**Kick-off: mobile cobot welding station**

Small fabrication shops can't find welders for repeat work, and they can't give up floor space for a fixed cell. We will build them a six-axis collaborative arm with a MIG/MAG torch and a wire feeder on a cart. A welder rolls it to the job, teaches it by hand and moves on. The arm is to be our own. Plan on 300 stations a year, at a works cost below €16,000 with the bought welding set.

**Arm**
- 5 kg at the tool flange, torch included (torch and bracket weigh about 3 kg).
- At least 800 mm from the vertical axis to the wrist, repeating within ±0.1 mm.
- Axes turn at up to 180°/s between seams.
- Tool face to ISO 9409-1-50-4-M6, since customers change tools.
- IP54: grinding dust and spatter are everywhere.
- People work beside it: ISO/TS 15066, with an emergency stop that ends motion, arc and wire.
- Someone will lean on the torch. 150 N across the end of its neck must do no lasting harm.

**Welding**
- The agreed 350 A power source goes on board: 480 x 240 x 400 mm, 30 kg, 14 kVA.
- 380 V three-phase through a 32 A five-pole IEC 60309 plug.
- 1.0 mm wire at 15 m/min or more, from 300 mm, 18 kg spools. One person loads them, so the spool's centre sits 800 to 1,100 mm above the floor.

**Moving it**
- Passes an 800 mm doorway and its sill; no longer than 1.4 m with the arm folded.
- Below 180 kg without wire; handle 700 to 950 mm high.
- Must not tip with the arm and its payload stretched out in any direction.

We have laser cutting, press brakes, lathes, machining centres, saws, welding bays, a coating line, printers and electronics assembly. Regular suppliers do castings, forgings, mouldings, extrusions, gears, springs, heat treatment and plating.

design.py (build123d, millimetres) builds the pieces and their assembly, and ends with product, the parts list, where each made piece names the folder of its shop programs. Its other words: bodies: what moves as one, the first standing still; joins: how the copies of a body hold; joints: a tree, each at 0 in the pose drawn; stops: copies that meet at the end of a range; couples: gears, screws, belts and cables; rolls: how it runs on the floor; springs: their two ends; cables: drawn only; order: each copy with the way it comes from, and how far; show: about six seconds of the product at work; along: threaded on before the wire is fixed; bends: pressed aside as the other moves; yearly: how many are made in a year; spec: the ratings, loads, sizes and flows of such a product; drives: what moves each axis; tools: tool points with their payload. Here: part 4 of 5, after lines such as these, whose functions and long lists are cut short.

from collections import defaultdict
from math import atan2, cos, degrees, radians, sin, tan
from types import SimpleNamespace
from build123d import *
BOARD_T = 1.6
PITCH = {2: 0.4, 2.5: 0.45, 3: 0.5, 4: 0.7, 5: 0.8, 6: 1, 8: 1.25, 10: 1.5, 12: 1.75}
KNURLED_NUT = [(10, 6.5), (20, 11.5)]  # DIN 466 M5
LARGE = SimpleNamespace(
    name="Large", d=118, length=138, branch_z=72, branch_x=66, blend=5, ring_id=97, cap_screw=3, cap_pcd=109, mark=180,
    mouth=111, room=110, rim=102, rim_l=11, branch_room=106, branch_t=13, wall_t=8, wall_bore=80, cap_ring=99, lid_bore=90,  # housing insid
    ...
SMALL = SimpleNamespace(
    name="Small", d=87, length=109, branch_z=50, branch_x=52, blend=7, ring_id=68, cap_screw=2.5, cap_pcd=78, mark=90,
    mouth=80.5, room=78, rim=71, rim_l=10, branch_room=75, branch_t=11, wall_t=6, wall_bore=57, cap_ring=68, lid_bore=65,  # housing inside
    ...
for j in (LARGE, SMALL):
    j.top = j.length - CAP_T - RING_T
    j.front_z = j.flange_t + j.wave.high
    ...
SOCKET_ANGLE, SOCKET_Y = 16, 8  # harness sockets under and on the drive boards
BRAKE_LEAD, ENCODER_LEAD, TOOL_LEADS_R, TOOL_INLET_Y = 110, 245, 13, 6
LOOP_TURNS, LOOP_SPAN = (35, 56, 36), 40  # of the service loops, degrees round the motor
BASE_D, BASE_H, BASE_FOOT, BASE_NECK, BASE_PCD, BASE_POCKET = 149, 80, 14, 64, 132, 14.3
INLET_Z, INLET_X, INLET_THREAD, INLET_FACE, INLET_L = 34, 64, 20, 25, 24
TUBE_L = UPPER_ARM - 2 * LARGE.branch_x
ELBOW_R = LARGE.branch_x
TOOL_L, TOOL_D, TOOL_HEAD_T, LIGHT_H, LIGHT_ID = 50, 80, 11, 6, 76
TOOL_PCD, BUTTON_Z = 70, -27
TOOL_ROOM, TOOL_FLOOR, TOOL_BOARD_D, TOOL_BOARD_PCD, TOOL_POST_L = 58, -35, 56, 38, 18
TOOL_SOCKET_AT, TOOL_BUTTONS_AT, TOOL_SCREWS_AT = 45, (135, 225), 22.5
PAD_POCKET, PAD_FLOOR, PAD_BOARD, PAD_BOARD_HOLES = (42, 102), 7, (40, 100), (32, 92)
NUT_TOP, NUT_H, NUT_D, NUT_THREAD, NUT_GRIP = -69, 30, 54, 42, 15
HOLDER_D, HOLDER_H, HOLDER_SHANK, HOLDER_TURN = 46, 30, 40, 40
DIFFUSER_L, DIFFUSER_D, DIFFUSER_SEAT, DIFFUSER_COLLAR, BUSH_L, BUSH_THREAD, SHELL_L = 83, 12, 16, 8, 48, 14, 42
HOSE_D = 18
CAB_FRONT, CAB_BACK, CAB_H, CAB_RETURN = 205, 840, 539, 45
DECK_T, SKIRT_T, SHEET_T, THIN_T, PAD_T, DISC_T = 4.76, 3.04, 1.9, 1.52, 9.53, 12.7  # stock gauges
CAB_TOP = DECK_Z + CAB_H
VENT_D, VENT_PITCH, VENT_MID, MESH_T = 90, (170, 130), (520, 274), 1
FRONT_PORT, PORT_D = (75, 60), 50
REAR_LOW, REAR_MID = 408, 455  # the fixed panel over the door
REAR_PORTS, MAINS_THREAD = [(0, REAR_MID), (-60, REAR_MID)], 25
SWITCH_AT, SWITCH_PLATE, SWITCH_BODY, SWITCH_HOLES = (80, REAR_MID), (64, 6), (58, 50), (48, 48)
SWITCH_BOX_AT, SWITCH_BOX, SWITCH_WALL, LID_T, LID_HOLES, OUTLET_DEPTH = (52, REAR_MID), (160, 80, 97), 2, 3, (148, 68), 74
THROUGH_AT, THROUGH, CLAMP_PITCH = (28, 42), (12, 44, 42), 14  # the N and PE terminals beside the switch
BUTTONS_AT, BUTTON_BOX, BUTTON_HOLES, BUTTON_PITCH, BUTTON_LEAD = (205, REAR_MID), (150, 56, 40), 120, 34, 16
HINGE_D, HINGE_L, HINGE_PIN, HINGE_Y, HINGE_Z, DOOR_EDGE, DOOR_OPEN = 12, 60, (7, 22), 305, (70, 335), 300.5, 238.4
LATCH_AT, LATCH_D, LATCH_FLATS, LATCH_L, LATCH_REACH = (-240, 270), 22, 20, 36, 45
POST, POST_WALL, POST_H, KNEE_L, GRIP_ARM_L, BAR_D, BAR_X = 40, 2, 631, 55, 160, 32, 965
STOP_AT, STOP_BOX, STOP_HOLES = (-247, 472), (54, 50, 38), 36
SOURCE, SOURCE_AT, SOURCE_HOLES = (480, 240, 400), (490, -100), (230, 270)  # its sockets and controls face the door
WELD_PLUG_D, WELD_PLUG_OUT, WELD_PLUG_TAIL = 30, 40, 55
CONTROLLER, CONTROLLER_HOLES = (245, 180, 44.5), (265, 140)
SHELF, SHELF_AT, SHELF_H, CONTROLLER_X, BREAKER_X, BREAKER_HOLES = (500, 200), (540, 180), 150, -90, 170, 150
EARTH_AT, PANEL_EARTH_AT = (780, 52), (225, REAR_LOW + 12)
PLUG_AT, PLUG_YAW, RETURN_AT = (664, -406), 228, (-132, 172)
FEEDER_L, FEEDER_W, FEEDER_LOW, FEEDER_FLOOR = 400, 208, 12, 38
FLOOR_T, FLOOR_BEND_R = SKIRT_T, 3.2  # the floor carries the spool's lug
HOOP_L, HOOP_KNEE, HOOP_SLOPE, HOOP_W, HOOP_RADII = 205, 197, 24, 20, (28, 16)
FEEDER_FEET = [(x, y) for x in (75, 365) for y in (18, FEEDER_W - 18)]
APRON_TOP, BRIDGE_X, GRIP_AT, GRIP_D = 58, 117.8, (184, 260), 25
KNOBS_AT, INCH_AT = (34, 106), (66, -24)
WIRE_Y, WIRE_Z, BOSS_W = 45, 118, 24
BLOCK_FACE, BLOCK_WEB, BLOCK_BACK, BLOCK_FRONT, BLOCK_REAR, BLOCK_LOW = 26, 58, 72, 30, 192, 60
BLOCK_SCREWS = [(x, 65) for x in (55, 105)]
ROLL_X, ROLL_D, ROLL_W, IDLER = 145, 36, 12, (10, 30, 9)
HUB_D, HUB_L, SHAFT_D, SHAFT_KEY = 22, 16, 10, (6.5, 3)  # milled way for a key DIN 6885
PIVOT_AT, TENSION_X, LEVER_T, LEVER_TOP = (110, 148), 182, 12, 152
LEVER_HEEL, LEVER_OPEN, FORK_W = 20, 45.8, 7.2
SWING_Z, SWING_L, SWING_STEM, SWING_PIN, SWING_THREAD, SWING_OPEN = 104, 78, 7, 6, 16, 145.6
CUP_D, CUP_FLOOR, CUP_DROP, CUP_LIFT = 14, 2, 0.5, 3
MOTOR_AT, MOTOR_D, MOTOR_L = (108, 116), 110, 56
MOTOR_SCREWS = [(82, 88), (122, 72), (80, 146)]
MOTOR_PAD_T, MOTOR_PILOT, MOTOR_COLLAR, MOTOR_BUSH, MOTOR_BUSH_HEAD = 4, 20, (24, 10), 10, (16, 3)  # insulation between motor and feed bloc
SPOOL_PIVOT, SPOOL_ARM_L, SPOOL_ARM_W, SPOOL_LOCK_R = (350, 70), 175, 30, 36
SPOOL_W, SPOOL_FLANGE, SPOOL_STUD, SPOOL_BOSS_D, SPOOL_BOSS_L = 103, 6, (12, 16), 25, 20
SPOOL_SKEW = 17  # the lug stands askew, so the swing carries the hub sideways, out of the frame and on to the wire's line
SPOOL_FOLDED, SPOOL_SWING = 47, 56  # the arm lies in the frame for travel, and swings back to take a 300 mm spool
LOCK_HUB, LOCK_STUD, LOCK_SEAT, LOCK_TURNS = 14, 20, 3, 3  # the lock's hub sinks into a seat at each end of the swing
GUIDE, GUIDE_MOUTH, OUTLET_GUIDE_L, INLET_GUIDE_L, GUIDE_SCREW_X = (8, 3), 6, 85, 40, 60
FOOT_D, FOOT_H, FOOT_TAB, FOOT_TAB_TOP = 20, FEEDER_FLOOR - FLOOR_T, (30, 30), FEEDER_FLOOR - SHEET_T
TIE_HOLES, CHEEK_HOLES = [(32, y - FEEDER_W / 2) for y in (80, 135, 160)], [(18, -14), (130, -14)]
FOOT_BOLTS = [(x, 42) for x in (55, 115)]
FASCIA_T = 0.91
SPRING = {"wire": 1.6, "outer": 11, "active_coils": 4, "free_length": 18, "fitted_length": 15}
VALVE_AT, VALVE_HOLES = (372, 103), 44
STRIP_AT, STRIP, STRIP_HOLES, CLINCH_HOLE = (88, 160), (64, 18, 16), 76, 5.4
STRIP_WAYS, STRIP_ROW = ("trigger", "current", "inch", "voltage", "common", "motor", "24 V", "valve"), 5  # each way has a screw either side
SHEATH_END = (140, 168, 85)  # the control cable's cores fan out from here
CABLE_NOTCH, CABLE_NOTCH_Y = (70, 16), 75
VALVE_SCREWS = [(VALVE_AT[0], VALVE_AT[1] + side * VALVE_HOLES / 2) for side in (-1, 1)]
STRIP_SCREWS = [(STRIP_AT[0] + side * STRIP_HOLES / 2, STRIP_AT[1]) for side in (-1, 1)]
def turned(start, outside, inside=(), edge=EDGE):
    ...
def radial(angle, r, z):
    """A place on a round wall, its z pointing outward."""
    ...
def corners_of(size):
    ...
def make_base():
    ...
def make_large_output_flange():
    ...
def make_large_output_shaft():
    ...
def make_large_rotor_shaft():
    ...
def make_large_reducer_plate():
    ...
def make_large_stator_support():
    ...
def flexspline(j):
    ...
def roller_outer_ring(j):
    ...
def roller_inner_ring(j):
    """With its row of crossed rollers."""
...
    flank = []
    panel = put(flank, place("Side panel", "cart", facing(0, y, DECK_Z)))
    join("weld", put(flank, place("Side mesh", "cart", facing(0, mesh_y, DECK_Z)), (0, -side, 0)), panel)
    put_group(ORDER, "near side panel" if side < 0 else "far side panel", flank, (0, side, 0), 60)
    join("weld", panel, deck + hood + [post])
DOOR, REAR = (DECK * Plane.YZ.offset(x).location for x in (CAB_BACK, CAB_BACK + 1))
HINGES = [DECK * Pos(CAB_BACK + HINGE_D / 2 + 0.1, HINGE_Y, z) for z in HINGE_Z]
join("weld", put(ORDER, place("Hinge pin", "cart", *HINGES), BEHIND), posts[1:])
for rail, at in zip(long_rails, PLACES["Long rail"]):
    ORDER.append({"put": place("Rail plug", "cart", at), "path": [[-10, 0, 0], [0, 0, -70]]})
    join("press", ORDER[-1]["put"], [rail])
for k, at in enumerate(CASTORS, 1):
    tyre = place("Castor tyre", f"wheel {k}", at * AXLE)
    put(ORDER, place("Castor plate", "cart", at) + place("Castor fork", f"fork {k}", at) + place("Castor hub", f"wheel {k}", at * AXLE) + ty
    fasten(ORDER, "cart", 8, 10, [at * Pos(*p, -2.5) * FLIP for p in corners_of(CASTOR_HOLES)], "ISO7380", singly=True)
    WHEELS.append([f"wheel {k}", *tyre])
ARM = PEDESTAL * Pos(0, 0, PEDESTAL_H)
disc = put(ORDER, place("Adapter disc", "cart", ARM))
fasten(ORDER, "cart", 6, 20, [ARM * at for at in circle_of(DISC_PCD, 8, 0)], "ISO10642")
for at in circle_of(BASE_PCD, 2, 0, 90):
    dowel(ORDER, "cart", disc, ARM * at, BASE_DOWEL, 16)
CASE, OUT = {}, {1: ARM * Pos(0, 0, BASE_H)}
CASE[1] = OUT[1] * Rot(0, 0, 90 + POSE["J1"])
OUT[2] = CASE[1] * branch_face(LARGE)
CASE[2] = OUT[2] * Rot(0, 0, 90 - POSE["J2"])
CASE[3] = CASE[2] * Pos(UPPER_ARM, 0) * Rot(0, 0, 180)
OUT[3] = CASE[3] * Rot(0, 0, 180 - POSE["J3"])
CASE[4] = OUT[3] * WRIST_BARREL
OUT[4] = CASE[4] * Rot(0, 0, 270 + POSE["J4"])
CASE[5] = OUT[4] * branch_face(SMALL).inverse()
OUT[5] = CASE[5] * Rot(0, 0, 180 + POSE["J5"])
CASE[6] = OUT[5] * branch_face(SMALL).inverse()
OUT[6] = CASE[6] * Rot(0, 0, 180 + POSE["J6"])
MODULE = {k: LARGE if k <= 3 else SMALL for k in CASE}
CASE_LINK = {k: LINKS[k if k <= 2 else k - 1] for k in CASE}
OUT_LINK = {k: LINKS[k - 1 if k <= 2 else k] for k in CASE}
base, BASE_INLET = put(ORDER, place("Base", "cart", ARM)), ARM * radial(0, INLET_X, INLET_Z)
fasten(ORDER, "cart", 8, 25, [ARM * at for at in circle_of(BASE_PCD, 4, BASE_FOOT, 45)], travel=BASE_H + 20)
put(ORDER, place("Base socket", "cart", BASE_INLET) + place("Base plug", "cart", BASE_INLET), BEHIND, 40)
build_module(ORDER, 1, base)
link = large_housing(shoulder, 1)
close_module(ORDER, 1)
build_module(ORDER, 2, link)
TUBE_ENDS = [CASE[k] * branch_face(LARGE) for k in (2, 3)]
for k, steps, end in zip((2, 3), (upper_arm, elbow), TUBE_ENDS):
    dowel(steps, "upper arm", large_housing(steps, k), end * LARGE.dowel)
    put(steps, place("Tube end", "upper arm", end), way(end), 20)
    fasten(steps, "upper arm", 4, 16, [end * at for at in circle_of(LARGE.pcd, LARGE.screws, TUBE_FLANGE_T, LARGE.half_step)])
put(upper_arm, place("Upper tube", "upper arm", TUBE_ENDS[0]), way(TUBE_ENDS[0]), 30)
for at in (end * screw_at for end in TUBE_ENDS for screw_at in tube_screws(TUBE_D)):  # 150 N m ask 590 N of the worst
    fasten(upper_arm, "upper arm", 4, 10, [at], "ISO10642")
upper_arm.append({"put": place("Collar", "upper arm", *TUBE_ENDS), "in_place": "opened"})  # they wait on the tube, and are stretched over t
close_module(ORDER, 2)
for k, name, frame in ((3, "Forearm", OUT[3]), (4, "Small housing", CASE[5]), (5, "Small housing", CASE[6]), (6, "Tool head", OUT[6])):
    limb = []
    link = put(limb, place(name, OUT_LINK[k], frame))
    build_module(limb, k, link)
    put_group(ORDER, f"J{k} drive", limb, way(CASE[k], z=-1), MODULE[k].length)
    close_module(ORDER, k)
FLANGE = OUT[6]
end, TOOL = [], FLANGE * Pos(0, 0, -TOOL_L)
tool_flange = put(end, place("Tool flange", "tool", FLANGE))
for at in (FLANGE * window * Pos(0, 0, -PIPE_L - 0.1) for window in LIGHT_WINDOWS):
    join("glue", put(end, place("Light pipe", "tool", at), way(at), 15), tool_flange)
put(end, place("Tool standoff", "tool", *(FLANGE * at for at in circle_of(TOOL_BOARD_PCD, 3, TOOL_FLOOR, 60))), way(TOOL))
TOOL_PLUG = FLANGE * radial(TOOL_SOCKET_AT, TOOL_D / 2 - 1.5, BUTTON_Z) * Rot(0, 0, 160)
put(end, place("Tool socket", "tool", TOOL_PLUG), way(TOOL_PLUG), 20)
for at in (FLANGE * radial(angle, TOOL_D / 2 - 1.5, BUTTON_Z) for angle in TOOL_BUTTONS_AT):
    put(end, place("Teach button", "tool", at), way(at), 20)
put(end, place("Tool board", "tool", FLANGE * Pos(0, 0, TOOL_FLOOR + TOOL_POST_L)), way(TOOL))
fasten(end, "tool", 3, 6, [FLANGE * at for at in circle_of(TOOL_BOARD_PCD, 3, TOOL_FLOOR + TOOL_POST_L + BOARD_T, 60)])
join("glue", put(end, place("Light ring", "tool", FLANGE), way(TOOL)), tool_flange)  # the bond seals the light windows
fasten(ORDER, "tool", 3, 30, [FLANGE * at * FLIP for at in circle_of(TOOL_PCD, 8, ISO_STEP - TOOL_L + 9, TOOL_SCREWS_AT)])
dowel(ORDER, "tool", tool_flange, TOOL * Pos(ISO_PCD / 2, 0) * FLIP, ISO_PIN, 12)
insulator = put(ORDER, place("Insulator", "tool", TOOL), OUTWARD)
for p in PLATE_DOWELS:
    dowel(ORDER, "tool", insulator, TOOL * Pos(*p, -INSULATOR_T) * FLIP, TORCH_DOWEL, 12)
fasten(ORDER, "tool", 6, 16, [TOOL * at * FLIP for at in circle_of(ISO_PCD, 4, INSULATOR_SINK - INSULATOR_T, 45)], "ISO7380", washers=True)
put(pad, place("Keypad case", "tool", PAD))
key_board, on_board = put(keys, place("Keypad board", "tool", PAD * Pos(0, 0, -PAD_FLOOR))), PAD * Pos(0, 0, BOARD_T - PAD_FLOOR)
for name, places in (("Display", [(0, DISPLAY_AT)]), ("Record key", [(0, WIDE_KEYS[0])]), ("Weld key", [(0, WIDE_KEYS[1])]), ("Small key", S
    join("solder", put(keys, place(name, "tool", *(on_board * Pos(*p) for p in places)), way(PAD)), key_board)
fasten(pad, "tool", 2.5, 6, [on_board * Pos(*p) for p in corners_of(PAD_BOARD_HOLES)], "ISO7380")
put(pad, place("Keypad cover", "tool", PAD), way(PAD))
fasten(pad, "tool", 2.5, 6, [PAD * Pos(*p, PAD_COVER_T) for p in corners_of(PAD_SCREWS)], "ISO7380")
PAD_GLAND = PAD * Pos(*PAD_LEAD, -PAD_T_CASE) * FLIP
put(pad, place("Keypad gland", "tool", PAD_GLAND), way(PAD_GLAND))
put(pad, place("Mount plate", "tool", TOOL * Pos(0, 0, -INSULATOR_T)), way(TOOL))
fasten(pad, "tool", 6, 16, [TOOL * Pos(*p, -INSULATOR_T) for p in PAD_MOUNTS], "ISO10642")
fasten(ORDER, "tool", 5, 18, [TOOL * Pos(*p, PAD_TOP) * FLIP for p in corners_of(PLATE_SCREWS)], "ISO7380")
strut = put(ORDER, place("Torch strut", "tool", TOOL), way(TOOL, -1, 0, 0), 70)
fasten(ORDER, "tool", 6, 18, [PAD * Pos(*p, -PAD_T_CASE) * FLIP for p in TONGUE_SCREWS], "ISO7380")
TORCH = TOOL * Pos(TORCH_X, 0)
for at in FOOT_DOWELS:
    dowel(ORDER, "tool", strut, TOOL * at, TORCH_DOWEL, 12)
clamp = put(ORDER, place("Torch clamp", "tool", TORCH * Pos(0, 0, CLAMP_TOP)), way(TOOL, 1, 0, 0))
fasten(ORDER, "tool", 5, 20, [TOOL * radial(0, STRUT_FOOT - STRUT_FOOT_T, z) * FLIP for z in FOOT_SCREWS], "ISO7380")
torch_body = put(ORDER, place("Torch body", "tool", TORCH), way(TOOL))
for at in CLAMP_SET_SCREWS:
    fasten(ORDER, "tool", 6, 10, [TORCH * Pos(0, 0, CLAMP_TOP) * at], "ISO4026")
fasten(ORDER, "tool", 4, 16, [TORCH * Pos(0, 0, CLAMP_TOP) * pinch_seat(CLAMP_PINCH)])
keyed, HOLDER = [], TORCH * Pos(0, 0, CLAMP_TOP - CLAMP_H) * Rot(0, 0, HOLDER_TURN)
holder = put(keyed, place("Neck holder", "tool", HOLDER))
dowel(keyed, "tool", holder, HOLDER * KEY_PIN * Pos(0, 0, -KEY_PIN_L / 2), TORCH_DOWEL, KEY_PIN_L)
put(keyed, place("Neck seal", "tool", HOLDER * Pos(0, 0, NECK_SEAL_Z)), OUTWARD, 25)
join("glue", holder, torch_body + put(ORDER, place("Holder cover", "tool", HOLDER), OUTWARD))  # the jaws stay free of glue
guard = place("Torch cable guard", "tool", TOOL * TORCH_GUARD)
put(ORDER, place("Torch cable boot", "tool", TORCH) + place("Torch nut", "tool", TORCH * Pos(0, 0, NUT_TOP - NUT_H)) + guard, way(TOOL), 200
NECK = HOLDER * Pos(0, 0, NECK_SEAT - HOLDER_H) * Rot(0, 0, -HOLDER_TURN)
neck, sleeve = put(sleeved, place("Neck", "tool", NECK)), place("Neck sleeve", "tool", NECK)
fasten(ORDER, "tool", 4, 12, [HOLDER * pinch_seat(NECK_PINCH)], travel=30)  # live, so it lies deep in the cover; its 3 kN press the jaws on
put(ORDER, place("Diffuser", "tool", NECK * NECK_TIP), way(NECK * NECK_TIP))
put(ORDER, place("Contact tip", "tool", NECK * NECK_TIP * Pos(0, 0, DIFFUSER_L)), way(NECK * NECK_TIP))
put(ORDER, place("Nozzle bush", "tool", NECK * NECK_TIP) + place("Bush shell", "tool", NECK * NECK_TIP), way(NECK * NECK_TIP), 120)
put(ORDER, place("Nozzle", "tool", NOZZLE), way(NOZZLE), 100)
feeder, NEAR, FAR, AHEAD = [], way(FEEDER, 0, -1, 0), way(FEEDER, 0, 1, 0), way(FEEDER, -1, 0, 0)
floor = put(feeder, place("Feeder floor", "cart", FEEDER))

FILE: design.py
join("press", put(feeder, place("Clinch nut", "cart", *(FEEDER * Pos(*p, FEEDER_FLOOR - FLOOR_T) * FLIP for p in VALVE_SCREWS + STRIP_SCREWS)), BELOW), floor)
SPOOL_Y = WIRE_Y + SPOOL_W / 2 + SPOOL_FLANGE + SPOOL_BOSS_L + SPOOL_ARM_L * sin(radians(SPOOL_SWING - SPOOL_FOLDED)) * sin(radians(SPOOL_SKEW))
SPOOL_LUG = FEEDER * facing(SPOOL_PIVOT[0], SPOOL_Y, SPOOL_PIVOT[1]) * Rot(0, -SPOOL_SKEW, 0) * Pos(0, 0, -DISC_T - 0.1)
spool_lug = put(feeder, place("Spool lug", "cart", SPOOL_LUG))
join("weld", spool_lug, floor)
sides = put(feeder, place("Feeder side", "cart", *(FEEDER * facing(0, y, 0) for y in (SHEET_T, FEEDER_W))))
grip = put(feeder, place("Feeder grip", "cart", FEEDER * Pos(GRIP_AT[0], SHEET_T, GRIP_AT[1]) * Rot(-90, 0, 0)))
join("weld", sides, floor + grip)
for x, y in FEEDER_FEET:
    far = y > FEEDER_W / 2
    join("weld", put(feeder, place("Foot tab", "cart", FEEDER * facing(x, FEEDER_W + SKIRT_T if far else 0, FOOT_TAB_TOP)), FAR if far else NEAR), [sides[far]])
hoops = []
for y, side, source in zip((HOOP_W, FEEDER_W), sides, (NEAR, FAR)):
    hoops += put(feeder, place("Feeder hoop", "cart", FEEDER * facing(0, y, 0)), source)
    join("weld", hoops[-1:], [side])
apron = put(feeder, place("Feeder tie", "cart", FEEDER * Pos(0, FEEDER_W / 2, FEEDER_LOW) * Rot(0, -90, 0)), AHEAD)
bridge = put(feeder, place("Feeder tie", "cart", FEEDER * Pos(BRIDGE_X, FEEDER_W / 2, under_hoop(BRIDGE_X, 0)[1]) * Rot(0, -HOOP_SLOPE, 0)))
join("weld", apron + bridge, hoops + put(feeder, place("Control box", "cart", FEEDER * PANEL), AHEAD, 140))
for at, wall in [(PLACES["Feeder tie"][1] * Pos(*p), SHEET_T) for p in TIE_HOLES] + [(FEEDER * PANEL * at, THIN_T) for at in CHEEK_SCREWS]:
    put(feeder, place("Tie mount", "cart", at * Pos(0, 0, -wall)), way(at, z=-1), 12)
    fasten(feeder, "cart", 4, 8, [at], "ISO7380")
TERMINALS = FEEDER * Pos(*STRIP_AT, FEEDER_FLOOR)
put(feeder, place("Terminal strip", "cart", TERMINALS), travel=20)
fasten(feeder, "cart", 4, 8, [FEEDER * Pos(*p, FEEDER_FLOOR + 2) for p in STRIP_SCREWS], travel=25)
FASCIA = FEEDER * PANEL
SETTINGS, spindles = dict(zip(("current", "voltage"), KNOBS_AT)), {}
for name, x in SETTINGS.items():
    at = FASCIA * Pos(x, 0, -THIN_T)
    spindles[name] = place("Potentiometer spindle", f"{name} knob", at)
    hinge(name, "cart", f"{name} knob", at, range=[-150, 150], holds_by=put(feeder, place("Potentiometer", "cart", at) + spindles[name], way(FASCIA, z=-1), 25))
put(feeder, place("Inch button", "cart", FASCIA * Pos(*INCH_AT, -THIN_T)), way(FASCIA, z=-1), 25)
TRIGGER = FEEDER * TRIGGER_AT
put(feeder, place("Trigger plug", "cart", TRIGGER), AHEAD)
put(feeder, place("Trigger nut", "cart", TRIGGER * Pos(0, 0, -THIN_T) * FLIP), way(TRIGGER, z=-1), 35)
put(feeder, place("Fascia", "cart", FASCIA), way(FASCIA))
put(feeder, place("Panel nut", "cart", *(FASCIA * Pos(x, 0, FASCIA_T) for x in KNOBS_AT)) + place("Button nut", "cart", FASCIA * Pos(*INCH_AT, FASCIA_T)), way(FASCIA))
for name, x in SETTINGS.items():
    join("press", put(feeder, place("Knob", f"{name} knob", FASCIA * Pos(x, 0, FASCIA_T)), way(FASCIA)), spindles[name])
unit, BLOCK = [], FEEDER * facing(0, BLOCK_BACK, 0)
put(unit, place("Feed block", "cart", BLOCK))
WIRE = FEEDER * Pos(0, WIRE_Y, WIRE_Z) * radial(0, 0, 0)
put(unit, place("Outlet guide", "cart", WIRE * Pos(0, 0, BLOCK_FRONT + 14)), AHEAD, 110)
put(unit, place("Inlet guide", "cart", WIRE * Pos(0, 0, ROLL_X + 16)), way(WIRE))
for at, length, standard in ((OUTLET_SCREW, 16, "ISO4762"), (INLET_SCREW, 8, "ISO4026")):
    fasten(unit, "cart", 5, length, [BLOCK * at * Pos(0, 0, GUIDE[0] / 2 + length)], standard)
put(unit, place("Block foot", "cart", FEEDER * Pos(0, 0, FEEDER_FLOOR)), BELOW)
fasten(unit, "cart", 6, 20, [FEEDER * Pos(*p, FEEDER_FLOOR + 12) * FLIP for p in BLOCK_SCREWS], washers=True)
CURRENT = BLOCK * CURRENT_HOLE * Rot(0, 0, 35)
put(unit, place("Current lug", "cart", CURRENT), FAR)
fasten(unit, "cart", 10, 16, [CURRENT * Pos(0, 0, CURRENT_LUG.t)])
MOTOR = BLOCK * Pos(0, 0, -MOTOR_PAD_T)
hubbed, ROLL = [], MOTOR * Pos(ROLL_X, ROLL_Z, ROLL_HEIGHT)
put(unit, place("Motor insulator", "cart", BLOCK), FAR)
put(unit, place("Motor bush", "cart", *(BLOCK * Pos(*p, BLOCK_BACK - BLOCK_WEB) for p in MOTOR_SCREWS)), NEAR)
feed_motor = put(unit, place("Feed motor", "cart", MOTOR) + place("Feed shaft", "feed roll", MOTOR * Pos(ROLL_X, ROLL_Z)), FAR)
fasten(unit, "cart", 6, 30, [at * Pos(0, 0, MOTOR_BUSH_HEAD[1]) for at in PLACES["Motor bush"]], washers=True)
roll = put(hubbed, place("Feed roll", "feed roll", ROLL))
join("press", put(hubbed, place("Roll hub", "feed roll", ROLL), NEAR), roll)
put_group(unit, "feed roll", hubbed, NEAR, 60)
put(unit, place("Roll screw", "feed roll", ROLL * Pos(0, 0, HUB_L / 2)), NEAR)
presser, IDLE, PIVOT = [], FEEDER * facing(ROLL_X, WIRE_Y + IDLER[2] / 2, IDLER_Z), FEEDER * facing(PIVOT_AT[0], LEVER_BACK + 0.1, PIVOT_AT[1])
lever = put(presser, place("Pressure lever", "pressure lever", FEEDER * facing(0, LEVER_BACK, 0)))
put(presser, place("Idler spacer", "pressure lever", IDLE * Pos(0, 0, IDLER[2])), FAR)
idler = put(presser, place("Idler inner", "pressure lever", IDLE) + place("Idler outer", "idler", IDLE), FAR)
put(presser, place("Idler screw", "pressure lever", IDLE * Pos(0, 0, IDLER[2] + 1) * FLIP), FAR)
put_group(unit, "pressure lever", presser, NEAR, 40)
put(unit, place("Pivot screw", "cart", PIVOT), NEAR)
tensioner, SWING = [], FEEDER * Pos(TENSION_X, LEVER_BACK - LEVER_T / 2, SWING_Z)
TENSION = SWING * Pos(0, 0, CUP_Z + CUP_FLOOR)
swing_bolt = put(tensioner, place("Swing bolt", "swing bolt", SWING))
cup = put(tensioner, place("Tension cup", "tension cup", SWING * Pos(0, 0, CUP_Z)))
spring = put(tensioner, place("Tension spring", "swing bolt", TENSION))
tension_nut = put(tensioner, place("Tension nut", "swing bolt", TENSION * Pos(0, 0, SPRING["fitted_length"] + KNURLED_NUT[-1][1]) * FLIP))
put_group(unit, "tensioner", tensioner, way(WIRE), 40)
put(unit, place("Swing pivot", "cart", BLOCK * Pos(TENSION_X, SWING_Z, LEVER_SEAT)), NEAR)
feeder.append({"group": "feed unit", "steps": unit})
feeder.append({"put": ["@feed unit"], "from": way(WIRE), "travel": 400})
fasten(feeder, "cart", 6, 16, [FEEDER * Pos(*p, FEEDER_FLOOR - FLOOR_T) * FLIP for p in FOOT_BOLTS], "ISO7380")
OUTLET = WIRE * Pos(0, 0, BLOCK_FRONT) * FLIP
put(feeder, place("Torch socket", "cart", OUTLET) + place("Socket collar", "cart", OUTLET), AHEAD)
carrier, SPOOL_ARM = [], SPOOL_LUG * Pos(0, 0, 0.1) * Rot(0, 0, SPOOL_FOLDED)
SPOOL_BOSS = SPOOL_ARM * Pos(0, SPOOL_ARM_L, DISC_T) * Rot(0, 0, SPOOL_SWING - SPOOL_FOLDED) * Rot(0, SPOOL_SKEW, 0)
join("weld", put(carrier, place("Spool arm", "spool arm", SPOOL_ARM)), put(carrier, place("Spool boss", "spool arm", SPOOL_BOSS), way(SPOOL_ARM)))
spool_hub = put(carrier, place("Spool hub", "spool arm", SPOOL_BOSS * Pos(0, 0, SPOOL_BOSS_L)), way(SPOOL_BOSS))
put_group(feeder, "spool arm", carrier, way(SPOOL_LUG, 1, 0, 0), 260)
put(feeder, place("Spool pivot", "spool arm", SPOOL_ARM * FLIP), way(SPOOL_LUG, z=-1), 30)
SPOOL_LOCK = SPOOL_LUG * LOCK_SEATS[0] * Pos(0, 0, -LOCK_SEAT)
spool_lock = put(feeder, place("Spool lock", "spool lock", SPOOL_LOCK), way(SPOOL_LOCK), 30)
VALVE = FEEDER * Pos(*VALVE_AT, FEEDER_FLOOR)
put(feeder, place("Gas valve", "cart", VALVE), NEAR, 60)
fasten(feeder, "cart", 4, 8, [FEEDER * Pos(*p, FEEDER_FLOOR + 2) for p in VALVE_SCREWS])
put(feeder, place("Feeder foot", "cart", *(FEEDER * Pos(*p) for p in FEEDER_FEET)), BELOW)
fasten(feeder, "cart", 6, 16, [FEEDER * Pos(*p, FEEDER_FLOOR) for p in FEEDER_FEET], "ISO7380", singly=True)
put_group(ORDER, "feeder", feeder, (0, 0, 1), 30)
fasten(ORDER, "cart", 6, 16, [FEEDER * Pos(*p, -SHEET_T) * FLIP for p in FEEDER_FEET], "ISO7380", singly=True, travel=2 * POST)
put(ORDER, place("Euro plug", "cart", OUTLET * Pos(0, 0, 24)) + place("Plug ferrule", "cart", OUTLET * Pos(0, 0, 160)) + place("Plug cable guard", "cart", FEEDER * FEEDER_GUARD), AHEAD, 25)

# ---- Cabinet equipment
STOP_BASE = DECK * Plane((CAB_FRONT, *STOP_AT), (0, -1, 0), (-1, 0, 0)).location
STOP_BOOT = STOP_BASE * facing(0, -STOP_BOX[1] / 2, STOP_BOX[2] / 2 - 3)
stop = put(ORDER, place("Stop box", "cart", STOP_BASE) + place("Stop button", "stop button", STOP_BASE * Pos(0, 0, STOP_BOX[2])) + place("Stop boot", "cart", STOP_BOOT), way(STOP_BASE))
JOINTS.append({"name": "emergency stop", "type": "slide", "on": "cart", "moves": "stop button", "at": spot(STOP_BASE), "axis": way(STOP_BASE, z=-1), "range": [0, 4], "holds_by": stop[:2]})
fasten(ORDER, "cart", 4, 10, [STOP_BASE * Pos(side * STOP_HOLES / 2, 0, -SHEET_T) * FLIP for side in (-1, 1)], singly=True)
PORT = DECK * Pos(0, FRONT_PORT[0]) * radial(0, CAB_FRONT, FRONT_PORT[1])
put(ORDER, place("Grommet", "cart", PORT), BEHIND, 15)
put(ORDER, place("Controller", "cart", SHELF_TOP * Pos(CONTROLLER_X, 0)), BEHIND, 600)
put(ORDER, place("Breaker box", "cart", SHELF_TOP * Pos(BREAKER_X, 0)), BEHIND, 300)
fasten(ORDER, "cart", 4, 8, [SHELF_TOP * Pos(*p, 2) for p in SHELF_SCREWS], singly=True, travel=120)
EARTH_IN, EARTH_ON = (DECK * Pos(*EARTH_AT, k * EARTH_LUG.t) * Rot(0, 0, angle) for k, angle in enumerate((180, 0)))
for at in (EARTH_IN, EARTH_ON):  # the paint is masked under the earth lugs
    put(ORDER, place("Earth lug", "cart", at), travel=10)
ELECTRODE_PLUG, RETURN_PLUG = (DECK * Pos(*SOURCE_AT) * at * Rot(0, 0, turn) for at, turn in zip(WELD_SOCKETS, (180, 90)))
put(ORDER, place("Power source", "cart", DECK * Pos(*SOURCE_AT)) + place("Welding plug", "cart", ELECTRODE_PLUG, RETURN_PLUG), BEHIND, 660)
deck_bolts = [DECK * Pos(*EARTH_AT), *(DECK * Pos(*SOURCE_AT) * Pos(*p) for p in corners_of(SOURCE_HOLES))]
put(ORDER, place("Lock nut", "cart", EARTH_ON * Pos(0, 0, EARTH_LUG.t), *(at * Pos(0, 0, 2) for at in deck_bolts[1:])), travel=15)
fasten(ORDER, "cart", 6, 18, [at * Pos(0, 0, -DECK_T) * FLIP for at in deck_bolts], "ISO7380", singly=True)
leaf, DOOR_LATCH = [], DOOR * Pos(*LATCH_AT, SHEET_T)
door = put(leaf, place("Rear door", "door", DOOR))
join("weld", put(leaf, place("Door mesh", "door", DOOR * Pos(0, 0, -MESH_T)), way(DOOR, z=-1)), door)
join("weld", put(leaf, place("Hinge sleeve", "door", *HINGES), BEHIND), door)
latch = put(leaf, place("Latch housing", "door", DOOR_LATCH) + place("Latch wing", "door latch", DOOR_LATCH), BEHIND)
put(leaf, place("Latch nut", "door", DOOR * Pos(*LATCH_AT) * FLIP), way(DOOR, z=-1), 50)
ORDER += [{"group": "door", "steps": leaf}, {"put": ["@door"], "path": [[0, 0, HINGE_PIN[1] + 3], [0, -5, 0], [60, 0, 0]]}]
tongue, OVER_DOOR = place("Latch tongue", "door latch", DOOR_LATCH), [[-17, 0, 0], [0, LATCH_REACH, REAR_MID - LATCH_AT[1]], [100, 0, 0]]
ORDER.append({"put": tongue, "path": OVER_DOOR})
fasten(ORDER, "door latch", 6, 12, [DOOR_LATCH * Pos(0, 0, -LATCH_GRIP - 4) * FLIP], "ISO7380", washers=True)
ORDER[-1] = {"put": ORDER[-1]["put"], "path": OVER_DOOR}
hinge("door", "cart", "door", HINGES[0], range=[0, DOOR_OPEN], holds_by=tongue + posts[:1], after={"door latch": 90})
hinge("door latch", "door", "door latch", DOOR_LATCH, range=[0, 90], holds_by=latch)
for k, p in enumerate(REAR_SCREWS):
    join("crimp", put(ORDER, place("Rivet nut", "cart", REAR * Pos(*p)), BEHIND), [posts[k // 2]])
back, (MAINS_PORT, FEEDER_PORT) = [], (REAR * Pos(*p) for p in REAR_PORTS)
put(back, place("Rear panel", "cart", REAR))
SWITCH, BUTTONS, INWARD = REAR * Pos(*SWITCH_AT), REAR * Pos(*BUTTONS_AT, SHEET_T), way(REAR, z=-1)
POLES, NEUTRAL, EARTH = (REAR * Pos(y, REAR_MID, -SWITCH_WALL) for y in (SWITCH_AT[0], *THROUGH_AT))
SWITCH_OUTLET, switch = REAR * MAINS_OUTLET, place("Switch body", "cart", POLES)
put(back, place("Switch box", "cart", REAR) + switch + place("Neutral terminal", "cart", NEUTRAL) + place("Earth terminal", "cart", EARTH), INWARD, 15)
put(back, place("Grommet", "cart", FEEDER_PORT), BEHIND, 15)
for at, outside in ((MAINS_PORT, SHEET_T), (SWITCH_OUTLET, 0)):
    put(back, place("Mains gland", "cart", at * Pos(0, 0, outside)), way(at), 15)
    put(back, place("Gland nut", "cart", at * Pos(0, 0, -SWITCH_WALL) * FLIP), way(at, z=-1), SWITCH_BOX[2])
switch = switch + put(back, place("Switch knob", "main switch", SWITCH * Pos(0, 0, SHEET_T)) + place("Switch plate", "cart", SWITCH * Pos(0, 0, SHEET_T)), BEHIND, 30)
hinge("main switch", "cart", "main switch", SWITCH * FLIP, range=[0, 60], holds_by=switch[:2])
fasten(back, "cart", 4, 20, [REAR * at * Pos(0, 0, SHEET_T + SWITCH_PLATE[1]) for at in SWITCH_SCREWS])
put(back, place("Switch lid", "cart", REAR), INWARD, 15)
fasten(back, "cart", 4, 12, [REAR * at * Pos(0, 0, LID_T) for at in LID_SCREWS])
put(back, place("Button box", "cart", BUTTONS), BEHIND, 20)
fasten(back, "cart", 4, 10, [REAR * at * FLIP for at in BUTTON_SCREWS])
PANEL_EARTH = REAR * Pos(*PANEL_EARTH_AT) * FLIP
for name, z in (("Earth lug", 0), ("Lock nut", EARTH_LUG.t)):
    put(back, place(name, "cart", PANEL_EARTH * Pos(0, 0, z)), way(PANEL_EARTH), 15)
fasten(back, "cart", 6, 12, [REAR * Pos(*PANEL_EARTH_AT, SHEET_T)], "ISO7380")
put_group(ORDER, "rear panel", back, BEHIND, 60)
fasten(ORDER, "cart", 6, 12, [REAR * Pos(*p, SHEET_T) for p in REAR_SCREWS], "ISO7380")
MAINS = Pos(*PLUG_AT, CAB_TOP + 34) * radial(PLUG_YAW, 0, 0)
put(ORDER, place("Plug body", "plug", MAINS) + place("Plug sleeve", "plug", MAINS) + place("Plug pins", "plug", MAINS), way(MAINS))
hinge("plug on its cord", "cart", "plug", MAINS * Pos(0, 0, -125), slack=True)
RETURN = DECK * Pos(*RETURN_AT)
join("rests", put(ORDER, place("Return clamp", "cart", RETURN) + place("Return jaws", "cart", RETURN))[:1], deck)

hinge("spool arm", "cart", "spool arm", SPOOL_LUG, range=[-SPOOL_SWING, 0], holds_by=spool_lock + spool_lug, after={"spool lock": 360 * LOCK_TURNS})
hinge("spool lock", "spool arm", "spool lock", SPOOL_LOCK, type="screw", pitch=PITCH[8], range=[0, 360 * LOCK_STUD / PITCH[8]], comes_out=True)
hinge("wire feed", "cart", "feed roll", ROLL)  # 180 rpm feed 20 m of wire a minute
hinge("roll pressure", "cart", "pressure lever", PIVOT, range=[0, LEVER_OPEN], after={"tension cup": CUP_DROP, "swing bolt": 90})  # the wire lifts it 0.6 degrees and is pressed with 157 N
hinge("swing bolt", "cart", "swing bolt", SWING * Rot(-90, 0, 0), range=[0, SWING_OPEN], holds_by=cup + lever, after={"tension cup": CUP_DROP})
hinge("tension cup", "swing bolt", "tension cup", SWING, type="slide", range=[0, CUP_LIFT])
hinge("idler", "pressure lever", "idler", IDLE)
COUPLES.append({"follows": "idler", "drive": "wire feed", "between": idler[1:] + roll, "friction": True})  # in use the wire runs between them
DRIVES.append({"joint": "wire feed", "by": feed_motor, "rated": 4, "peak": 8, "speed": 1080})
for k, at in enumerate(CASTORS, 1):
    hinge(f"swivel {k}", "cart", f"fork {k}", at)
    hinge(f"wheel {k}", f"fork {k}", f"wheel {k}", at * AXLE)  # the castor's own pedal locks it for welding


# ---------------------------------------------------------------- Cables
# 380 V three-phase, 21 A on 25 A breakers: mains plug, main switch, breaker box, then through its safety contactor to the power source (14 kVA).
#   Both five-core cables are stripped only inside the switch's screwed box, where neutral and earth pass through unswitched terminals; earth goes on to the deck's stud and the rear panel.
# 220 V, 10 A: breaker box to the controller. The button box (enable, reset, start, stop, network) hangs on the controller, and stays alive in a stop.
# 48 V: controller (25 A fuse), arm cable, base connector (30 A), then the red pair from drive board to drive board: 2.5 mm2 and XT60 (30 A) as far as J4,
#   2 x 0.5 mm2 a pole behind the 10 A fuse of each wrist board, and a 2 A fuse on the tool board. The controller holds the arm to 960 W, or 20 A.
#   A wrist lead leaves its board by a four-way Micro-Fit (two contacts a pole, 13 A) and enters the next by an XT30 (15 A). It is finished and tested on the bench;
#   its crimped contacts, under 3 mm across, pass the 9 mm shaft and then click into their housing, and an extractor frees them. The CAN plug, 5 x 4.2, passes whole.
#   The bridges draw power, not phase current: 2 A with the arm held level, 14 A with J1 to J3 at rated torque and 90 degrees a second, 7 A for the wrist at rated torque and full speed.
#   Each board drives its motor (J1 to J3 14 A, 19 A at peak, on MR30; J4 to J6 3.4 A, 7.6 A at peak, on Micro-Fit), and makes 5 V for its encoder and 24 V by pulsing for its brake (0.33 A).
# CAN and the enable line (48 V, 0.1 A): the blue lead, from the controller through all six drive boards to the tool board.
# 24 V, 1.5 A: made on the tool board; M8 socket and thin lead to the keypad board, with RS485. The teach buttons are inputs of the tool board.
# 24 V, 5 A: power source, control cable, feed motor and gas valve; knobs, inch button and torch switch return in the same cable.
#   Each of its eight cores has a way of the terminal strip. Motor and valve share the 24 V way, and the power source switches their returns.
#   Torch switch, knobs and inch button each lie between a way of their own and the common, which is looped from one to the next.
# Welding current, 350 A: power source, feed block, torch cable, neck and tip; back by clamp and return lead.
# Gas: the user's hose goes on the valve's rear nipple; then hose, torch socket, torch cable, neck, diffuser and nozzle. Wire: spool, guides and rolls, liner, tip.
# Stop: two NC contacts, red lead, the controller's safety relay. It cuts the 48 V supply and the enable line, and drops the power source's contactor.
#   The enable line feeds the gate drivers and a second switch in each brake's circuit, so torque ends and the brakes close whatever the firmware does.
#   What the motors give back goes to the controller's brake chopper, which stays on the arm's side of the relay and holds 52 V.
def via(body, frame, point, direction):
    return [body, spot(frame, *point), way(frame, *direction)]


def backward(points):
    return [[body, at, [-v for v in direction]] for body, at, direction in points[::-1]]


def laid(body, frame, *points):
    """A run through points, each heading from its neighbour before to its neighbour after, unless it gives its own heading."""
    spots = [Vector(p[:3]) for p in points]
    return [via(body, frame, p[:3], p[3:] or tuple(b - a)) for a, p, b in zip(spots[:1] + spots, points, spots[1:] + spots[-1:])]


def cable(d, finish, points):
    CABLES.append({"d": d, "finish": finish, "through": points})


def beside(j, side):
    """How far the power pair (+1) and the bus pair (-1) lie off an axis."""
    return side * (j.bus_d if side > 0 else j.power_d) * 0.55


def round_motor(k, angle, r, z, heading):
    """A point in the room round the motor of axis k; its heading is outward, onward and up."""
    return via(CASE_LINK[k], CASE[k] * Rot(0, 0, angle), (r, 0, z), heading)


def under_board(k, angle):
    return round_motor(k, angle, MODULE[k].socket_r, MODULE[k].board_z - 0.1, (0, 0, 1))


def folded_loop(k, angle, side, r, low):
    """A lead's service loop, folded round the motor: it lets the board rise 25 mm clear of the housing to be plugged."""
    rise = (MODULE[k].board_z - low) / 3
    return [round_motor(k, angle + side * turn, r, low + n * rise, (0, side * (1 - n), n * (2 - n) + 0.1)) for n, turn in enumerate(LOOP_TURNS)]

def hanging_loop(k, angle, r, root):
    """The same for a thin lead that starts close under the board."""
    j = MODULE[k]
    return [round_motor(k, angle + LOOP_SPAN, j.brake_d / 2, root, (1, 0, 0)), round_motor(k, angle + LOOP_SPAN, r, root - 7, (0, 0, -1)),
            round_motor(k, angle + LOOP_SPAN / 2, r, j.brake_z - 12, (0, -1, 0)), round_motor(k, angle, r, j.brake_z, (0, 0, 1)), under_board(k, angle)]


def through_shaft(k, side, toward):
    """From the socket on top of the board down the hollow shaft, twisting toward the run that follows."""
    j, case = MODULE[k], CASE[k] * Rot(0, 0, -90)
    top, off = j.board_z + BOARD_T + 3.5, beside(j, side)
    end = (case.inverse() * Pos(*toward[1])).position
    twist = (degrees(atan2(end.Y, end.X)) - 90 * side + 180) % 360 - 180
    run = laid(CASE_LINK[k], case, (-j.outlet_r, side * SOCKET_Y, top, 1, -0.2 * side, 0.3), (-j.outlet_r / 2, side * SOCKET_Y / 2, top + 2, 1, -0.4 * side, 0), (0, off, j.tube_z - 2, 0, 0, -1))
    return run + [via(OUT_LINK[k], case * Rot(0, 0, twist * part), (0, off, z), (0, 0, -1)) for part, z in ((0.5, j.plate_z), (1, 4))]


def through_branch(k, side):
    """From the mouth of a housing's branch round the motor to the socket under the board."""
    j = MODULE[k]
    return [via(CASE_LINK[k], CASE[k], (j.branch_x, beside(j, side), j.branch_z), (-1, 0, 0)), *folded_loop(k, 0, side, j.socket_r + 2, j.wall_z + j.wall_t + 10), under_board(k, side * SOCKET_ANGLE)]


def into_lug(frame, size):
    return [via("cart", frame, (size.end, 0, size.tube / 2), (-1, 0, 0))]


RUBBER, WORLD = "black rubber", Pos()
TOOL_BOARD_TOP = TOOL_FLOOR + TOOL_POST_L + BOARD_T
for side, finish, gauge in ((1, "red plastic", "power_d"), (-1, "blue plastic", "bus_d")):
    thick, thin = getattr(LARGE, gauge), getattr(SMALL, gauge)
    run = laid("cart", ARM, (0, beside(LARGE, side), BASE_H - 8, 0, 0, -1), (INLET_X - INLET_L, beside(LARGE, side), INLET_Z, 1, 0, 0))
    cable(thick, finish, through_shaft(1, side, run[0]) + run)
    run = through_branch(1, side)
    cable(thick, finish, through_shaft(2, side, run[0]) + run)
    cable(thick, finish, backward(through_branch(2, side)) + laid("upper arm", TUBE_ENDS[0], (side * 12, 0, TUBE_L / 2, 0, 0, 1)) + through_branch(3, side))
    run = laid("forearm", OUT[3], (0, side * 3, -10, 0, 0, -1), (ELBOW_R, side * 3, -ELBOW_R, 1, 0, 0)) + through_branch(4, side)
    cable(thick, finish, through_shaft(3, side, run[0]) + run)
    for k in (4, 5):
        run = through_branch(k + 1, side)
        cable(thin, finish, through_shaft(k, side, run[0]) + run)
    run = laid("tool", FLANGE, (0, TOOL_INLET_Y, TOOL_BOARD_TOP + 2, 0, 1, -0.8) if side > 0 else (0, -TOOL_INLET_Y, TOOL_BOARD_TOP + 0.1, 0, 0, -1))  # the 48 V plug lies flat
    cable(thin, finish, through_shaft(6, side, run[0]) + run)
for k, j in MODULE.items():
    for lane, finish in enumerate(("yellow plastic", "green plastic", "blue plastic"), -1):  # phases
        root = round_motor(k, 180 - 5 * lane, j.stator / 2 - j.stator_rim, j.end_z - 4, (1, 0, 0))
        cable(1.8, finish, [root, *folded_loop(k, 180, 1, j.socket_r + 3 + 2 * lane, j.end_z - 3), under_board(k, 180 - 5 * lane)])
    for lane in (-1, 1):  # brake coil; encoder supply and data
        cable(1.2, "white plastic", hanging_loop(k, BRAKE_LEAD + 1.5 * lane, j.socket_r + 3 + 0.7 * lane, j.brake_z + 6))
        cable(1.2, "grey plastic", hanging_loop(k, ENCODER_LEAD + 1.5 * lane, j.socket_r + 3 + 0.7 * lane, j.reader_z + BOARD_T / 2))
for angle, reach in ((TOOL_SOCKET_AT, 10), *((a, 13) for a in TOOL_BUTTONS_AT)):
    for y in (-0.8, 0.8):
        cable(1.5, "grey plastic", laid("tool", FLANGE * Rot(0, 0, angle), (TOOL_D / 2 - 1.5 - reach, y, BUTTON_Z, -1, 0, 0), (TOOL_LEADS_R, y, TOOL_BOARD_TOP - BOARD_T - 0.1, 0, 0, 1)))
cable(4, RUBBER, [via("tool", TOOL_PLUG, (16, 0, 15), (1, 0, 0))] + laid("tool", TOOL, (22, 78, 54, -0.4, 1, -0.1), (6, 96, 30, -0.4, 0, -1), (-14, 78, 0, -0.5, -1, -0.4), (-44, 44, -14, -0.7, -1, -0.3), (-58, 12, -26, 0, -1, -0.3))
      + [via("tool", PAD_GLAND, (0, 0, z), (0, 0, -1)) for z in (16, PAD_FLOOR - PAD_T_CASE + 0.1)])

# Torch cable: it hangs beside the pedestal, then arches over the forearm.
cable(HOSE_D, RUBBER, [via("cart", OUTLET, (0, 0, 160), (0, 0, 1))] + [via("cart", FEEDER * FEEDER_GUARD * at, (0, 0, 0), (0, 0, 1)) for at, _ in FEEDER_GUARD_ROWS[::4]]
      + laid("cart", WORLD, (135, -117, 700, -0.55, 0, -0.85), (82, -120, 610), (44, -122, 497), (10, -140, 380, -0.2, -0.1, -1), (45, -112, 296, 0.85, 0.5, 0), (108, -86, 365, 0.35, 0, 1), (140, -85, 470),
             (157, -85, 606))
      + [via("shoulder", WORLD, (160, -85, 775), (0, 0, 1))] + laid("forearm", WORLD, (125, -85, 1068, -0.3, 0, 1), (68, -83, 1173), (-17, -58, 1214))
      + [via("tool", TOOL * TORCH_GUARD * at, (0, 0, 0), (0, 0, -1)) for at, _ in TORCH_GUARD_ROWS[:6:-4]] + [via("tool", TORCH, (0, 0, NUT_TOP + 63), (0, 0, -1))])
cable(4, "steel", [via("tool", HOLDER, (0, 0, HOLDER_SHANK - 12), (0, 0, -1)), *(via("tool", NECK * at, (0, 0, 0), (0, 0, -1)) for at in NECK_BEND),
                   *(via("tool", NECK * NECK_TIP, (0, 0, z), (0, 0, 1)) for z in (0, DIFFUSER_L - 7))])  # its liner goes on to the contact tip

# Return lead, coiled round the pedestal: angle, radius and height over the deck.
COIL = [(165, 168, 9), (200, 172, 9), (232, 174, 9), (265, 170, 9), (305, 158, 9), (345, 142, 9), (400, 130, 9), (450, 126, 9), (505, 128, 30), (545, 140, 14), (590, 156, 22), (630, 156, 23), (670, 146, 24),
        (715, 128, 24), (770, 112, 12), (820, 108, 9), (870, 108, 9), (915, 114, 9), (955, 123, 9), (1000, 128, 9), (1045, 122, 11), (1090, 109, 30), (1140, 107, 29), (1190, 107, 27), (1240, 107, 27),
        (1285, 112, 27), (1330, 120, 27), (1375, 124, 30), (1415, 120, 44)]
SOURCE_SIDE, SOURCE_FACE = SOURCE_AT[1] + SOURCE[1] / 2, SOURCE_AT[0] + SOURCE[0] / 2


def through_port(port, x, y, direction=1):
    return [via("cart", port, (x, y, z * direction), (0, 0, direction)) for z in (-6, 8)]


def from_plug(plug):
    return [via("cart", plug, (WELD_PLUG_TAIL, 0, WELD_PLUG_OUT), (1, 0, 0))]


cable(16, RUBBER, [via("cart", RETURN, (-10, -12, 17), (-0.5, -1, 0))] + [via("cart", PEDESTAL * Rot(0, 0, a), (r, 0, z), (0, 1, 0)) for a, r, z in COIL]
      + laid("cart", PEDESTAL, (136, 25, 52, 0.35, 1, 0)) + through_port(PORT, 8, -4) + laid("cart", DECK, (300, 62, 40), (420, 62, 9, 1, 0, 0), (560, 66, 9, 1, 0, 0), (720, 78, 66, 1, 0, 0.2)) + backward(from_plug(RETURN_PLUG)))
cable(10, RUBBER, [via("cart", RETURN, (-12, 10, 17), (-0.6, 1, 0.2))] + laid("cart", DECK, (-158, 210, 60), (-152, 212, 130), (-115, 200, 190), (-58, 175, 212), (10, 150, 160), (90, 115, 90))
      + through_port(PORT, -2, 11) + [via("cart", DECK, (275, SOURCE_SIDE, 110), (0, -1, 0.2))])  # touch-sensing lead
CONTROL = SHELF_TOP * Pos(CONTROLLER_X, 0, CONTROLLER[2] / 2)
BREAKER = SHELF_TOP * Pos(BREAKER_X, 0, 50)
cable(9.5, RUBBER, laid("cart", ARM, (INLET_X + INLET_L, 0, INLET_Z, 1, 0, 0), (130, 0, 0), (148, 4, -70), (146, 45, -165)) + through_port(PORT, -11, 2)
      + laid("cart", DECK, (252, 100, 120, 0, 0.4, 1)) + [via("cart", CONTROL, (-CONTROLLER[0] / 2, -50, 0), (1, 0, 0))])  # arm cable: 48 V, CAN and enable
cable(5.5, "#a3203a plastic", [via("cart", STOP_BOOT, (0, 0, z), (0, 0, 1)) for z in (0, 52)] + laid("cart", WORLD, (186, -217, 466, 0, 0.55, -0.85), (186, -119, 348), (176, -15, 260), (168, 40, 230, 0.1, 1, -0.3))
      + through_port(PORT, -6, -10) + laid("cart", DECK, (244, 80, 120, 0, 0.3, 1)) + [via("cart", CONTROL, (-CONTROLLER[0] / 2, -75, 0), (1, 0, 0))])  # stop circuit
cable(15, RUBBER, [via(body, MAINS, (0, 0, z), (0, 0, -1)) for body, z in (("plug", -110), ("cart", -138))]
      + laid("cart", WORLD, (790, -235, CAB_TOP + 26), (850, -175, CAB_TOP + 18), (935, -115, CAB_TOP - 12), (948, -42, CAB_TOP - 62, -0.3, 1, -0.5)) + laid("cart", MAINS_PORT, (0, 0, 36, 0, 0, -1), (0, 0, -10)))
cable(15, RUBBER, laid("cart", SWITCH_OUTLET, (0, 0, -10), (0, 0, 32)) + laid("cart", DECK, (752, 238, 380, -0.2, 0, -1)) + [via("cart", BREAKER, (0, 0, 45), (0, 0, -1))])
CORES = [(NEUTRAL, THROUGH[2] - 7, "blue plastic"), (EARTH, THROUGH[2] - 7, "green plastic"),
         *((POLES * Pos(k * CLAMP_PITCH, 0), SWITCH_BODY[1], finish) for k, finish in enumerate(("#6b4226 plastic", "black plastic", "grey plastic"), -1))]
for k, (at, depth, finish) in enumerate(CORES):  # 4 mm2, from each gland to its row of clamps
    for side, entry in ((1, MAINS_PORT), (-1, SWITCH_OUTLET)):
        clamp_at = at * Pos(0, side * CLAMP_PITCH)
        arch = laid("cart", REAR, (clamp_at.position.Y / 2, REAR_MID + CLAMP_PITCH / 2 - 3 * k, -SWITCH_BODY[1] - 12 - 7 * k, 1, 0.2, 0)) if side > 0 else []
        cable(3.6, finish, [via("cart", entry * Rot(0, 0, 90 + side * (90 - 72 * k)), (3.6, 0, -10), (0, 0, -1)), *arch, *(via("cart", clamp_at, (0, 0, z - depth), (0, 0, 1)) for z in (-8, 0))])
cable(7, "grey plastic", [via("cart", BUTTONS, (0, 0, -10), (0, 0, -1))] + laid("cart", DECK, (780, 240, 452), (700, 262, 410), (600, 235, 260, -0.1, 0, -1)) + [via("cart", CONTROL, (CONTROLLER[0] / 2, 55, 0), (-1, 0, 0))])  # button box
cable(13, RUBBER, [via("cart", BREAKER, (-20, -62.5, 10), (0, -1, 0)), via("cart", DECK, (680, SOURCE_SIDE, 230), (0, -1, 0))])  # to the power source
cable(7, RUBBER, [via("cart", BREAKER, (-55, 20, -28), (-1, 0, 0)), via("cart", CONTROL, (CONTROLLER[0] / 2, 20, 0), (-1, 0, 0))])  # to the controller
cable(5, "grey plastic", [via("cart", BREAKER, (-55, -20, -28), (-1, 0, 0)), via("cart", CONTROL, (CONTROLLER[0] / 2, -20, 0), (-1, 0, 0))])  # contactor coil
cable(7, "grey plastic", [via("cart", CONTROL, (0, -CONTROLLER[1] / 2, 0), (0, -1, 0)), via("cart", DECK, (450, SOURCE_SIDE, 195), (0, -1, 0))])  # arc, gas, jog and set values
cable(4, "green plastic", [via("cart", BREAKER, (40, -62.5, 0), (0, -1, 0))] + laid("cart", DECK, (738, 48, 150, 0, 0, -1), (730, 48, 35, 0, 0, -1)) + into_lug(EARTH_IN, EARTH_LUG))  # earth
cable(4, "green plastic", backward(into_lug(EARTH_ON, EARTH_LUG)) + laid("cart", DECK, (820, 80, 6, 0, 1, 0), (820, 200, 6, 0, 1, 0), (820, 266, 60, 0, 0, 1), (832, 266, 395, 0, 0, 1)) + into_lug(PANEL_EARTH, EARTH_LUG))


def terminal(circuit, y=-STRIP_ROW):
    """A lead's start on the feeder's terminal strip: the feeder's own leads take a way's near screw, the control cable its far one."""
    return [via("cart", TERMINALS, (STRIP[0] / 8 * (STRIP_WAYS.index(circuit) - 3.5), y, STRIP[2] - 6), (0, 0, 1))]


CONTROLS = {name: FASCIA * Pos(*at, -THIN_T - 14) for name, at in (("voltage", (KNOBS_AT[1], 0)), ("inch", INCH_AT), ("current", (KNOBS_AT[0], 0)))}  # their backs, as the common passes them
CONTROLS["trigger"] = TRIGGER * Pos(0, 0, -10)


def control_tag(name, side):
    """A lead's end on the signal (+1) or common (-1) tag at the back of a control."""
    return [via("cart", CONTROLS[name], (0, 3 * side, 0), (0, 0, 1))]


cable(14, RUBBER, from_plug(ELECTRODE_PLUG) + laid("cart", DECK, (782, -68, 400, 0, 0, 1)) + through_port(FEEDER_PORT, -8, 0)
      + laid("cart", WORLD, (895, -100, CAB_TOP - 30, 0, -0.5, 1)) + laid("cart", FEEDER, (FEEDER_L + 35, CABLE_NOTCH_Y - 15, 9, -1, 0, 0), (300, 60, 10, -1, 0, 0.1), (252, 72, 56, -1, 0.2, 1.2)) + into_lug(CURRENT, CURRENT_LUG))  # welding current
cable(9, RUBBER, laid("cart", DECK, (SOURCE_FACE, -30, 170, 1, 0, 0), (790, -35, 240, 0, 0, 1), (795, -48, 410, 0, 0, 1)) + through_port(FEEDER_PORT, 9, 0)
      + laid("cart", WORLD, (888, -70, CAB_TOP - 32, 0, -0.4, 1)) + laid("cart", FEEDER, (FEEDER_L + 35, CABLE_NOTCH_Y + 15, 6, -1, 0, 0), (260, 130, 8, -1, 0.3, 0), (185, 152, 55), (*SHEATH_END, -1, 0, 0)))  # control cable
for k, circuit in enumerate(STRIP_WAYS):
    cable(2, "grey plastic", terminal(circuit, STRIP_ROW) + [via("cart", FEEDER * Pos(SHEATH_END) * Rot((-1) ** k * 22.5 * (k + 0.5), 0, 0), (0, 0, 2.7), (1, 0, 0))])
common = terminal("common")
for name in CONTROLS:
    past_motor = laid("cart", FEEDER, (78, 136, 160, 0, -0.4, 1)) if name == "inch" else []
    cable(2, "grey plastic", terminal(name) + past_motor + control_tag(name, 1))
    cable(2, "grey plastic", common + control_tag(name, -1))
    common = backward(control_tag(name, -1))
for circuit, y in (("motor", -3), ("24 V", 3)):  # feed motor
    cable(3, RUBBER, terminal(circuit) + laid("cart", FEEDER, (MOTOR_AT[0] + y, BLOCK_BACK + MOTOR_PAD_T + MOTOR_L, MOTOR_AT[1] - 10, 0, -1, 0)))
for circuit, y in (("valve", -3), ("24 V", 3)):  # gas valve
    cable(2, RUBBER, terminal(circuit, 3 - STRIP_ROW) + laid("cart", FEEDER, (126, 160 + y, 60), (150, 174 + y, 50), (250, 172 + y, 41, 1, 0, 0), (312, 124 + y, 45), (VALVE_AT[0] - 22, VALVE_AT[1] + 6 + y, 68, 1, 0, 0)))
cable(8, RUBBER, laid("cart", FEEDER, (-112, WIRE_Y + 21, WIRE_Z, -0.5, 1, 0), (-160, 112, 110), (-143, 162, 105), (-80, 184, 96)) + [via("cart", TRIGGER, (0, 0, 30), (0, 0, -1))])  # torch switch
cable(8, RUBBER, laid("cart", FEEDER, (VALVE_AT[0] - 32, VALVE_AT[1], FEEDER_FLOOR + 12, -1, 0, 0), (160, 100, 47), (46, 86, 48, -1, -0.2, 0), (20, 66, 76), (26, WIRE_Y + 7, WIRE_Z - 14, 0, -0.45, 0.9)))  # gas hose

def copies(name, piece):
    return [at * piece for at in PLACES[name]]


if __name__ == "__main__":
    assembly = Compound(children=[
        *copies("Deck", make_deck()),  # Deck
        *copies("Long rail", make_long_rail()),  # Long rail
        *copies("Cross rail", make_cross_rail()),  # Cross rail
        *copies("Rear rail", make_rear_rail()),  # Rear rail
        *copies("Castor pad", make_castor_pad()),  # Castor pad
        *copies("Skirt", make_skirt()),  # Skirt
        *copies("Pedestal", make_pedestal()),  # Pedestal
        *copies("Pedestal ring", make_pedestal_ring()),  # Pedestal ring
        *copies("Shelf", make_shelf()),  # Shelf
        *copies("Clinch nut", turned(-0.9, [(CLINCH_HOLE, 0), (7.9, 2)], [(4, 2)], edge=0)),  # Clinch nut
        *copies("Handle post", make_handle_post()),  # Handle post
        *copies("Handle knee", make_handle_knee()),  # Handle knee
        *copies("Handle arm", make_handle_arm()),  # Handle arm
        *copies("Handle end", make_handle_end()),  # Handle end
        *copies("Handle bar", make_handle_bar()),  # Handle bar
        *copies("Top rail", make_top_rail()),  # Top rail
        *copies("Cabinet hood", make_cabinet_hood()),  # Cabinet hood
        *copies("Side panel", make_side_panel()),  # Side panel
        *copies("Side mesh", make_side_mesh()),  # Side mesh
        *copies("Rivet nut", turned(-14, [(RIVET_NUT_HOLE, -1), (13, 0)], [(6, 0)], edge=0.2)),  # Rivet nut
        *copies("Rail plug", make_rail_plug()),  # Rail plug
        *copies("Castor tyre", make_castor_tyre()),  # Castor tyre
        *copies("Castor plate", make_castor_plate()),  # Castor plate
        *copies("Castor fork", make_castor_fork()),  # Castor fork
        *copies("Castor hub", make_castor_hub()),  # Castor hub
        *copies("Button screw M8x10", screw("ISO7380", 8, 10)),  # Button screw M8x10
        *copies("Adapter disc", make_adapter_disc()),  # Adapter disc
        *copies("Countersunk screw M6x20", screw("ISO10642", 6, 20)),  # Countersunk screw M6x20
        *copies("Cap screw M5x16", screw("ISO4762", 5, 16)),  # Cap screw M5x16
        *copies("Dowel 8x16", pin(8, 16)),  # Dowel 8x16
        *copies("Base", make_base()),  # Base
        *copies("Base socket", turned(-INLET_L, [(17, -12), (INLET_THREAD, 0), (INLET_FACE - 1, 2)], [(0, -12), (14, 2)])),  # Base socket
        *copies("Base plug", turned(-12, [(14, 2), (20, 16), (20, 12, INLET_L)])),  # Base plug
        *copies("Dowel 3x8", pin(3, 8)),  # Dowel 3x8
        *copies("Large output flange", make_large_output_flange()),  # Large output flange
        *copies("Large seam seal", seam_seal(LARGE)),  # Large seam seal
        *copies("Large output shaft", make_large_output_shaft()),  # Large output shaft
        *copies("Large front bearing outer", bearing_ring(LARGE.front, False)),  # Large front bearing outer
        *copies("Large front bearing inner", bearing_ring(LARGE.front, True)),  # Large front bearing inner
        *copies("Large flexspline", flexspline(LARGE)),  # Large flexspline
        *copies("Large wave generator", wave_generator(LARGE)),  # Large wave generator
        *copies("Large flexible bearing", flexible_bearing(LARGE)),  # Large flexible bearing
        *copies("Large roller outer ring", roller_outer_ring(LARGE)),  # Large roller outer ring
        *copies("Large roller inner ring", roller_inner_ring(LARGE)),  # Large roller inner ring
        *copies("Large circular spline", circular_spline(LARGE)),  # Large circular spline
        *copies("Cap screw M4x35", screw("ISO4762", 4, 35)),  # Cap screw M4x35
        *copies("Large reducer plate", make_large_reducer_plate()),  # Large reducer plate
        *copies("Cap screw M4x20", screw("ISO4762", 4, 20)),  # Cap screw M4x20
        *copies("Large shaft seal", lip_seal(LARGE.seal)),  # Large shaft seal
        *copies("Large rotor shaft", make_large_rotor_shaft()),  # Large rotor shaft
        *copies("Large rotor", magnet_rotor(LARGE)),  # Large rotor
        *copies("Large stator support", make_large_stator_support()),  # Large stator support
        *copies("Large stator", stator_stack(LARGE)),  # Large stator
        *copies("Large rear bearing outer", bearing_ring(LARGE.rear, False, 0.3)),  # Large rear bearing outer
        *copies("Large rear bearing inner", bearing_ring(LARGE.rear, True)),  # Large rear bearing inner
        *copies("Large steady bearing outer", bearing_ring(LARGE.steady, False)),  # Large steady bearing outer
        *copies("Large steady bearing inner", bearing_ring(LARGE.steady, True)),  # Large steady bearing inner
        *copies("Large wave washer", wave_washer(LARGE)),  # Large wave washer
        *copies("Large circlip", circlip(LARGE)),  # Large circlip
        *copies("Large snap ring", snap_ring(LARGE)),  # Large snap ring
        *copies("Large roller seal", lip_seal(LARGE.gear_seal)),  # Large roller seal
        *copies("Dowel 3x12", pin(3, 12)),  # Dowel 3x12
        *copies("Cap screw M3x8", screw("ISO4762", 3, 8)),  # Cap screw M3x8
        *copies("Large windings", stator_windings(LARGE)),  # Large windings
        *copies("Large brake", brake_body(LARGE)),  # Large brake
        *copies("Large brake disc", brake_disc(LARGE)),  # Large brake disc
        *copies("Dowel 3x22", pin(3, 22)),  # Dowel 3x22
        *copies("Set screw M2x5", screw("ISO4026", 2, 5)),  # Set screw M2x5
        *copies("Cap screw M3x20", screw("ISO4762", 3, 20)),  # Cap screw M3x20
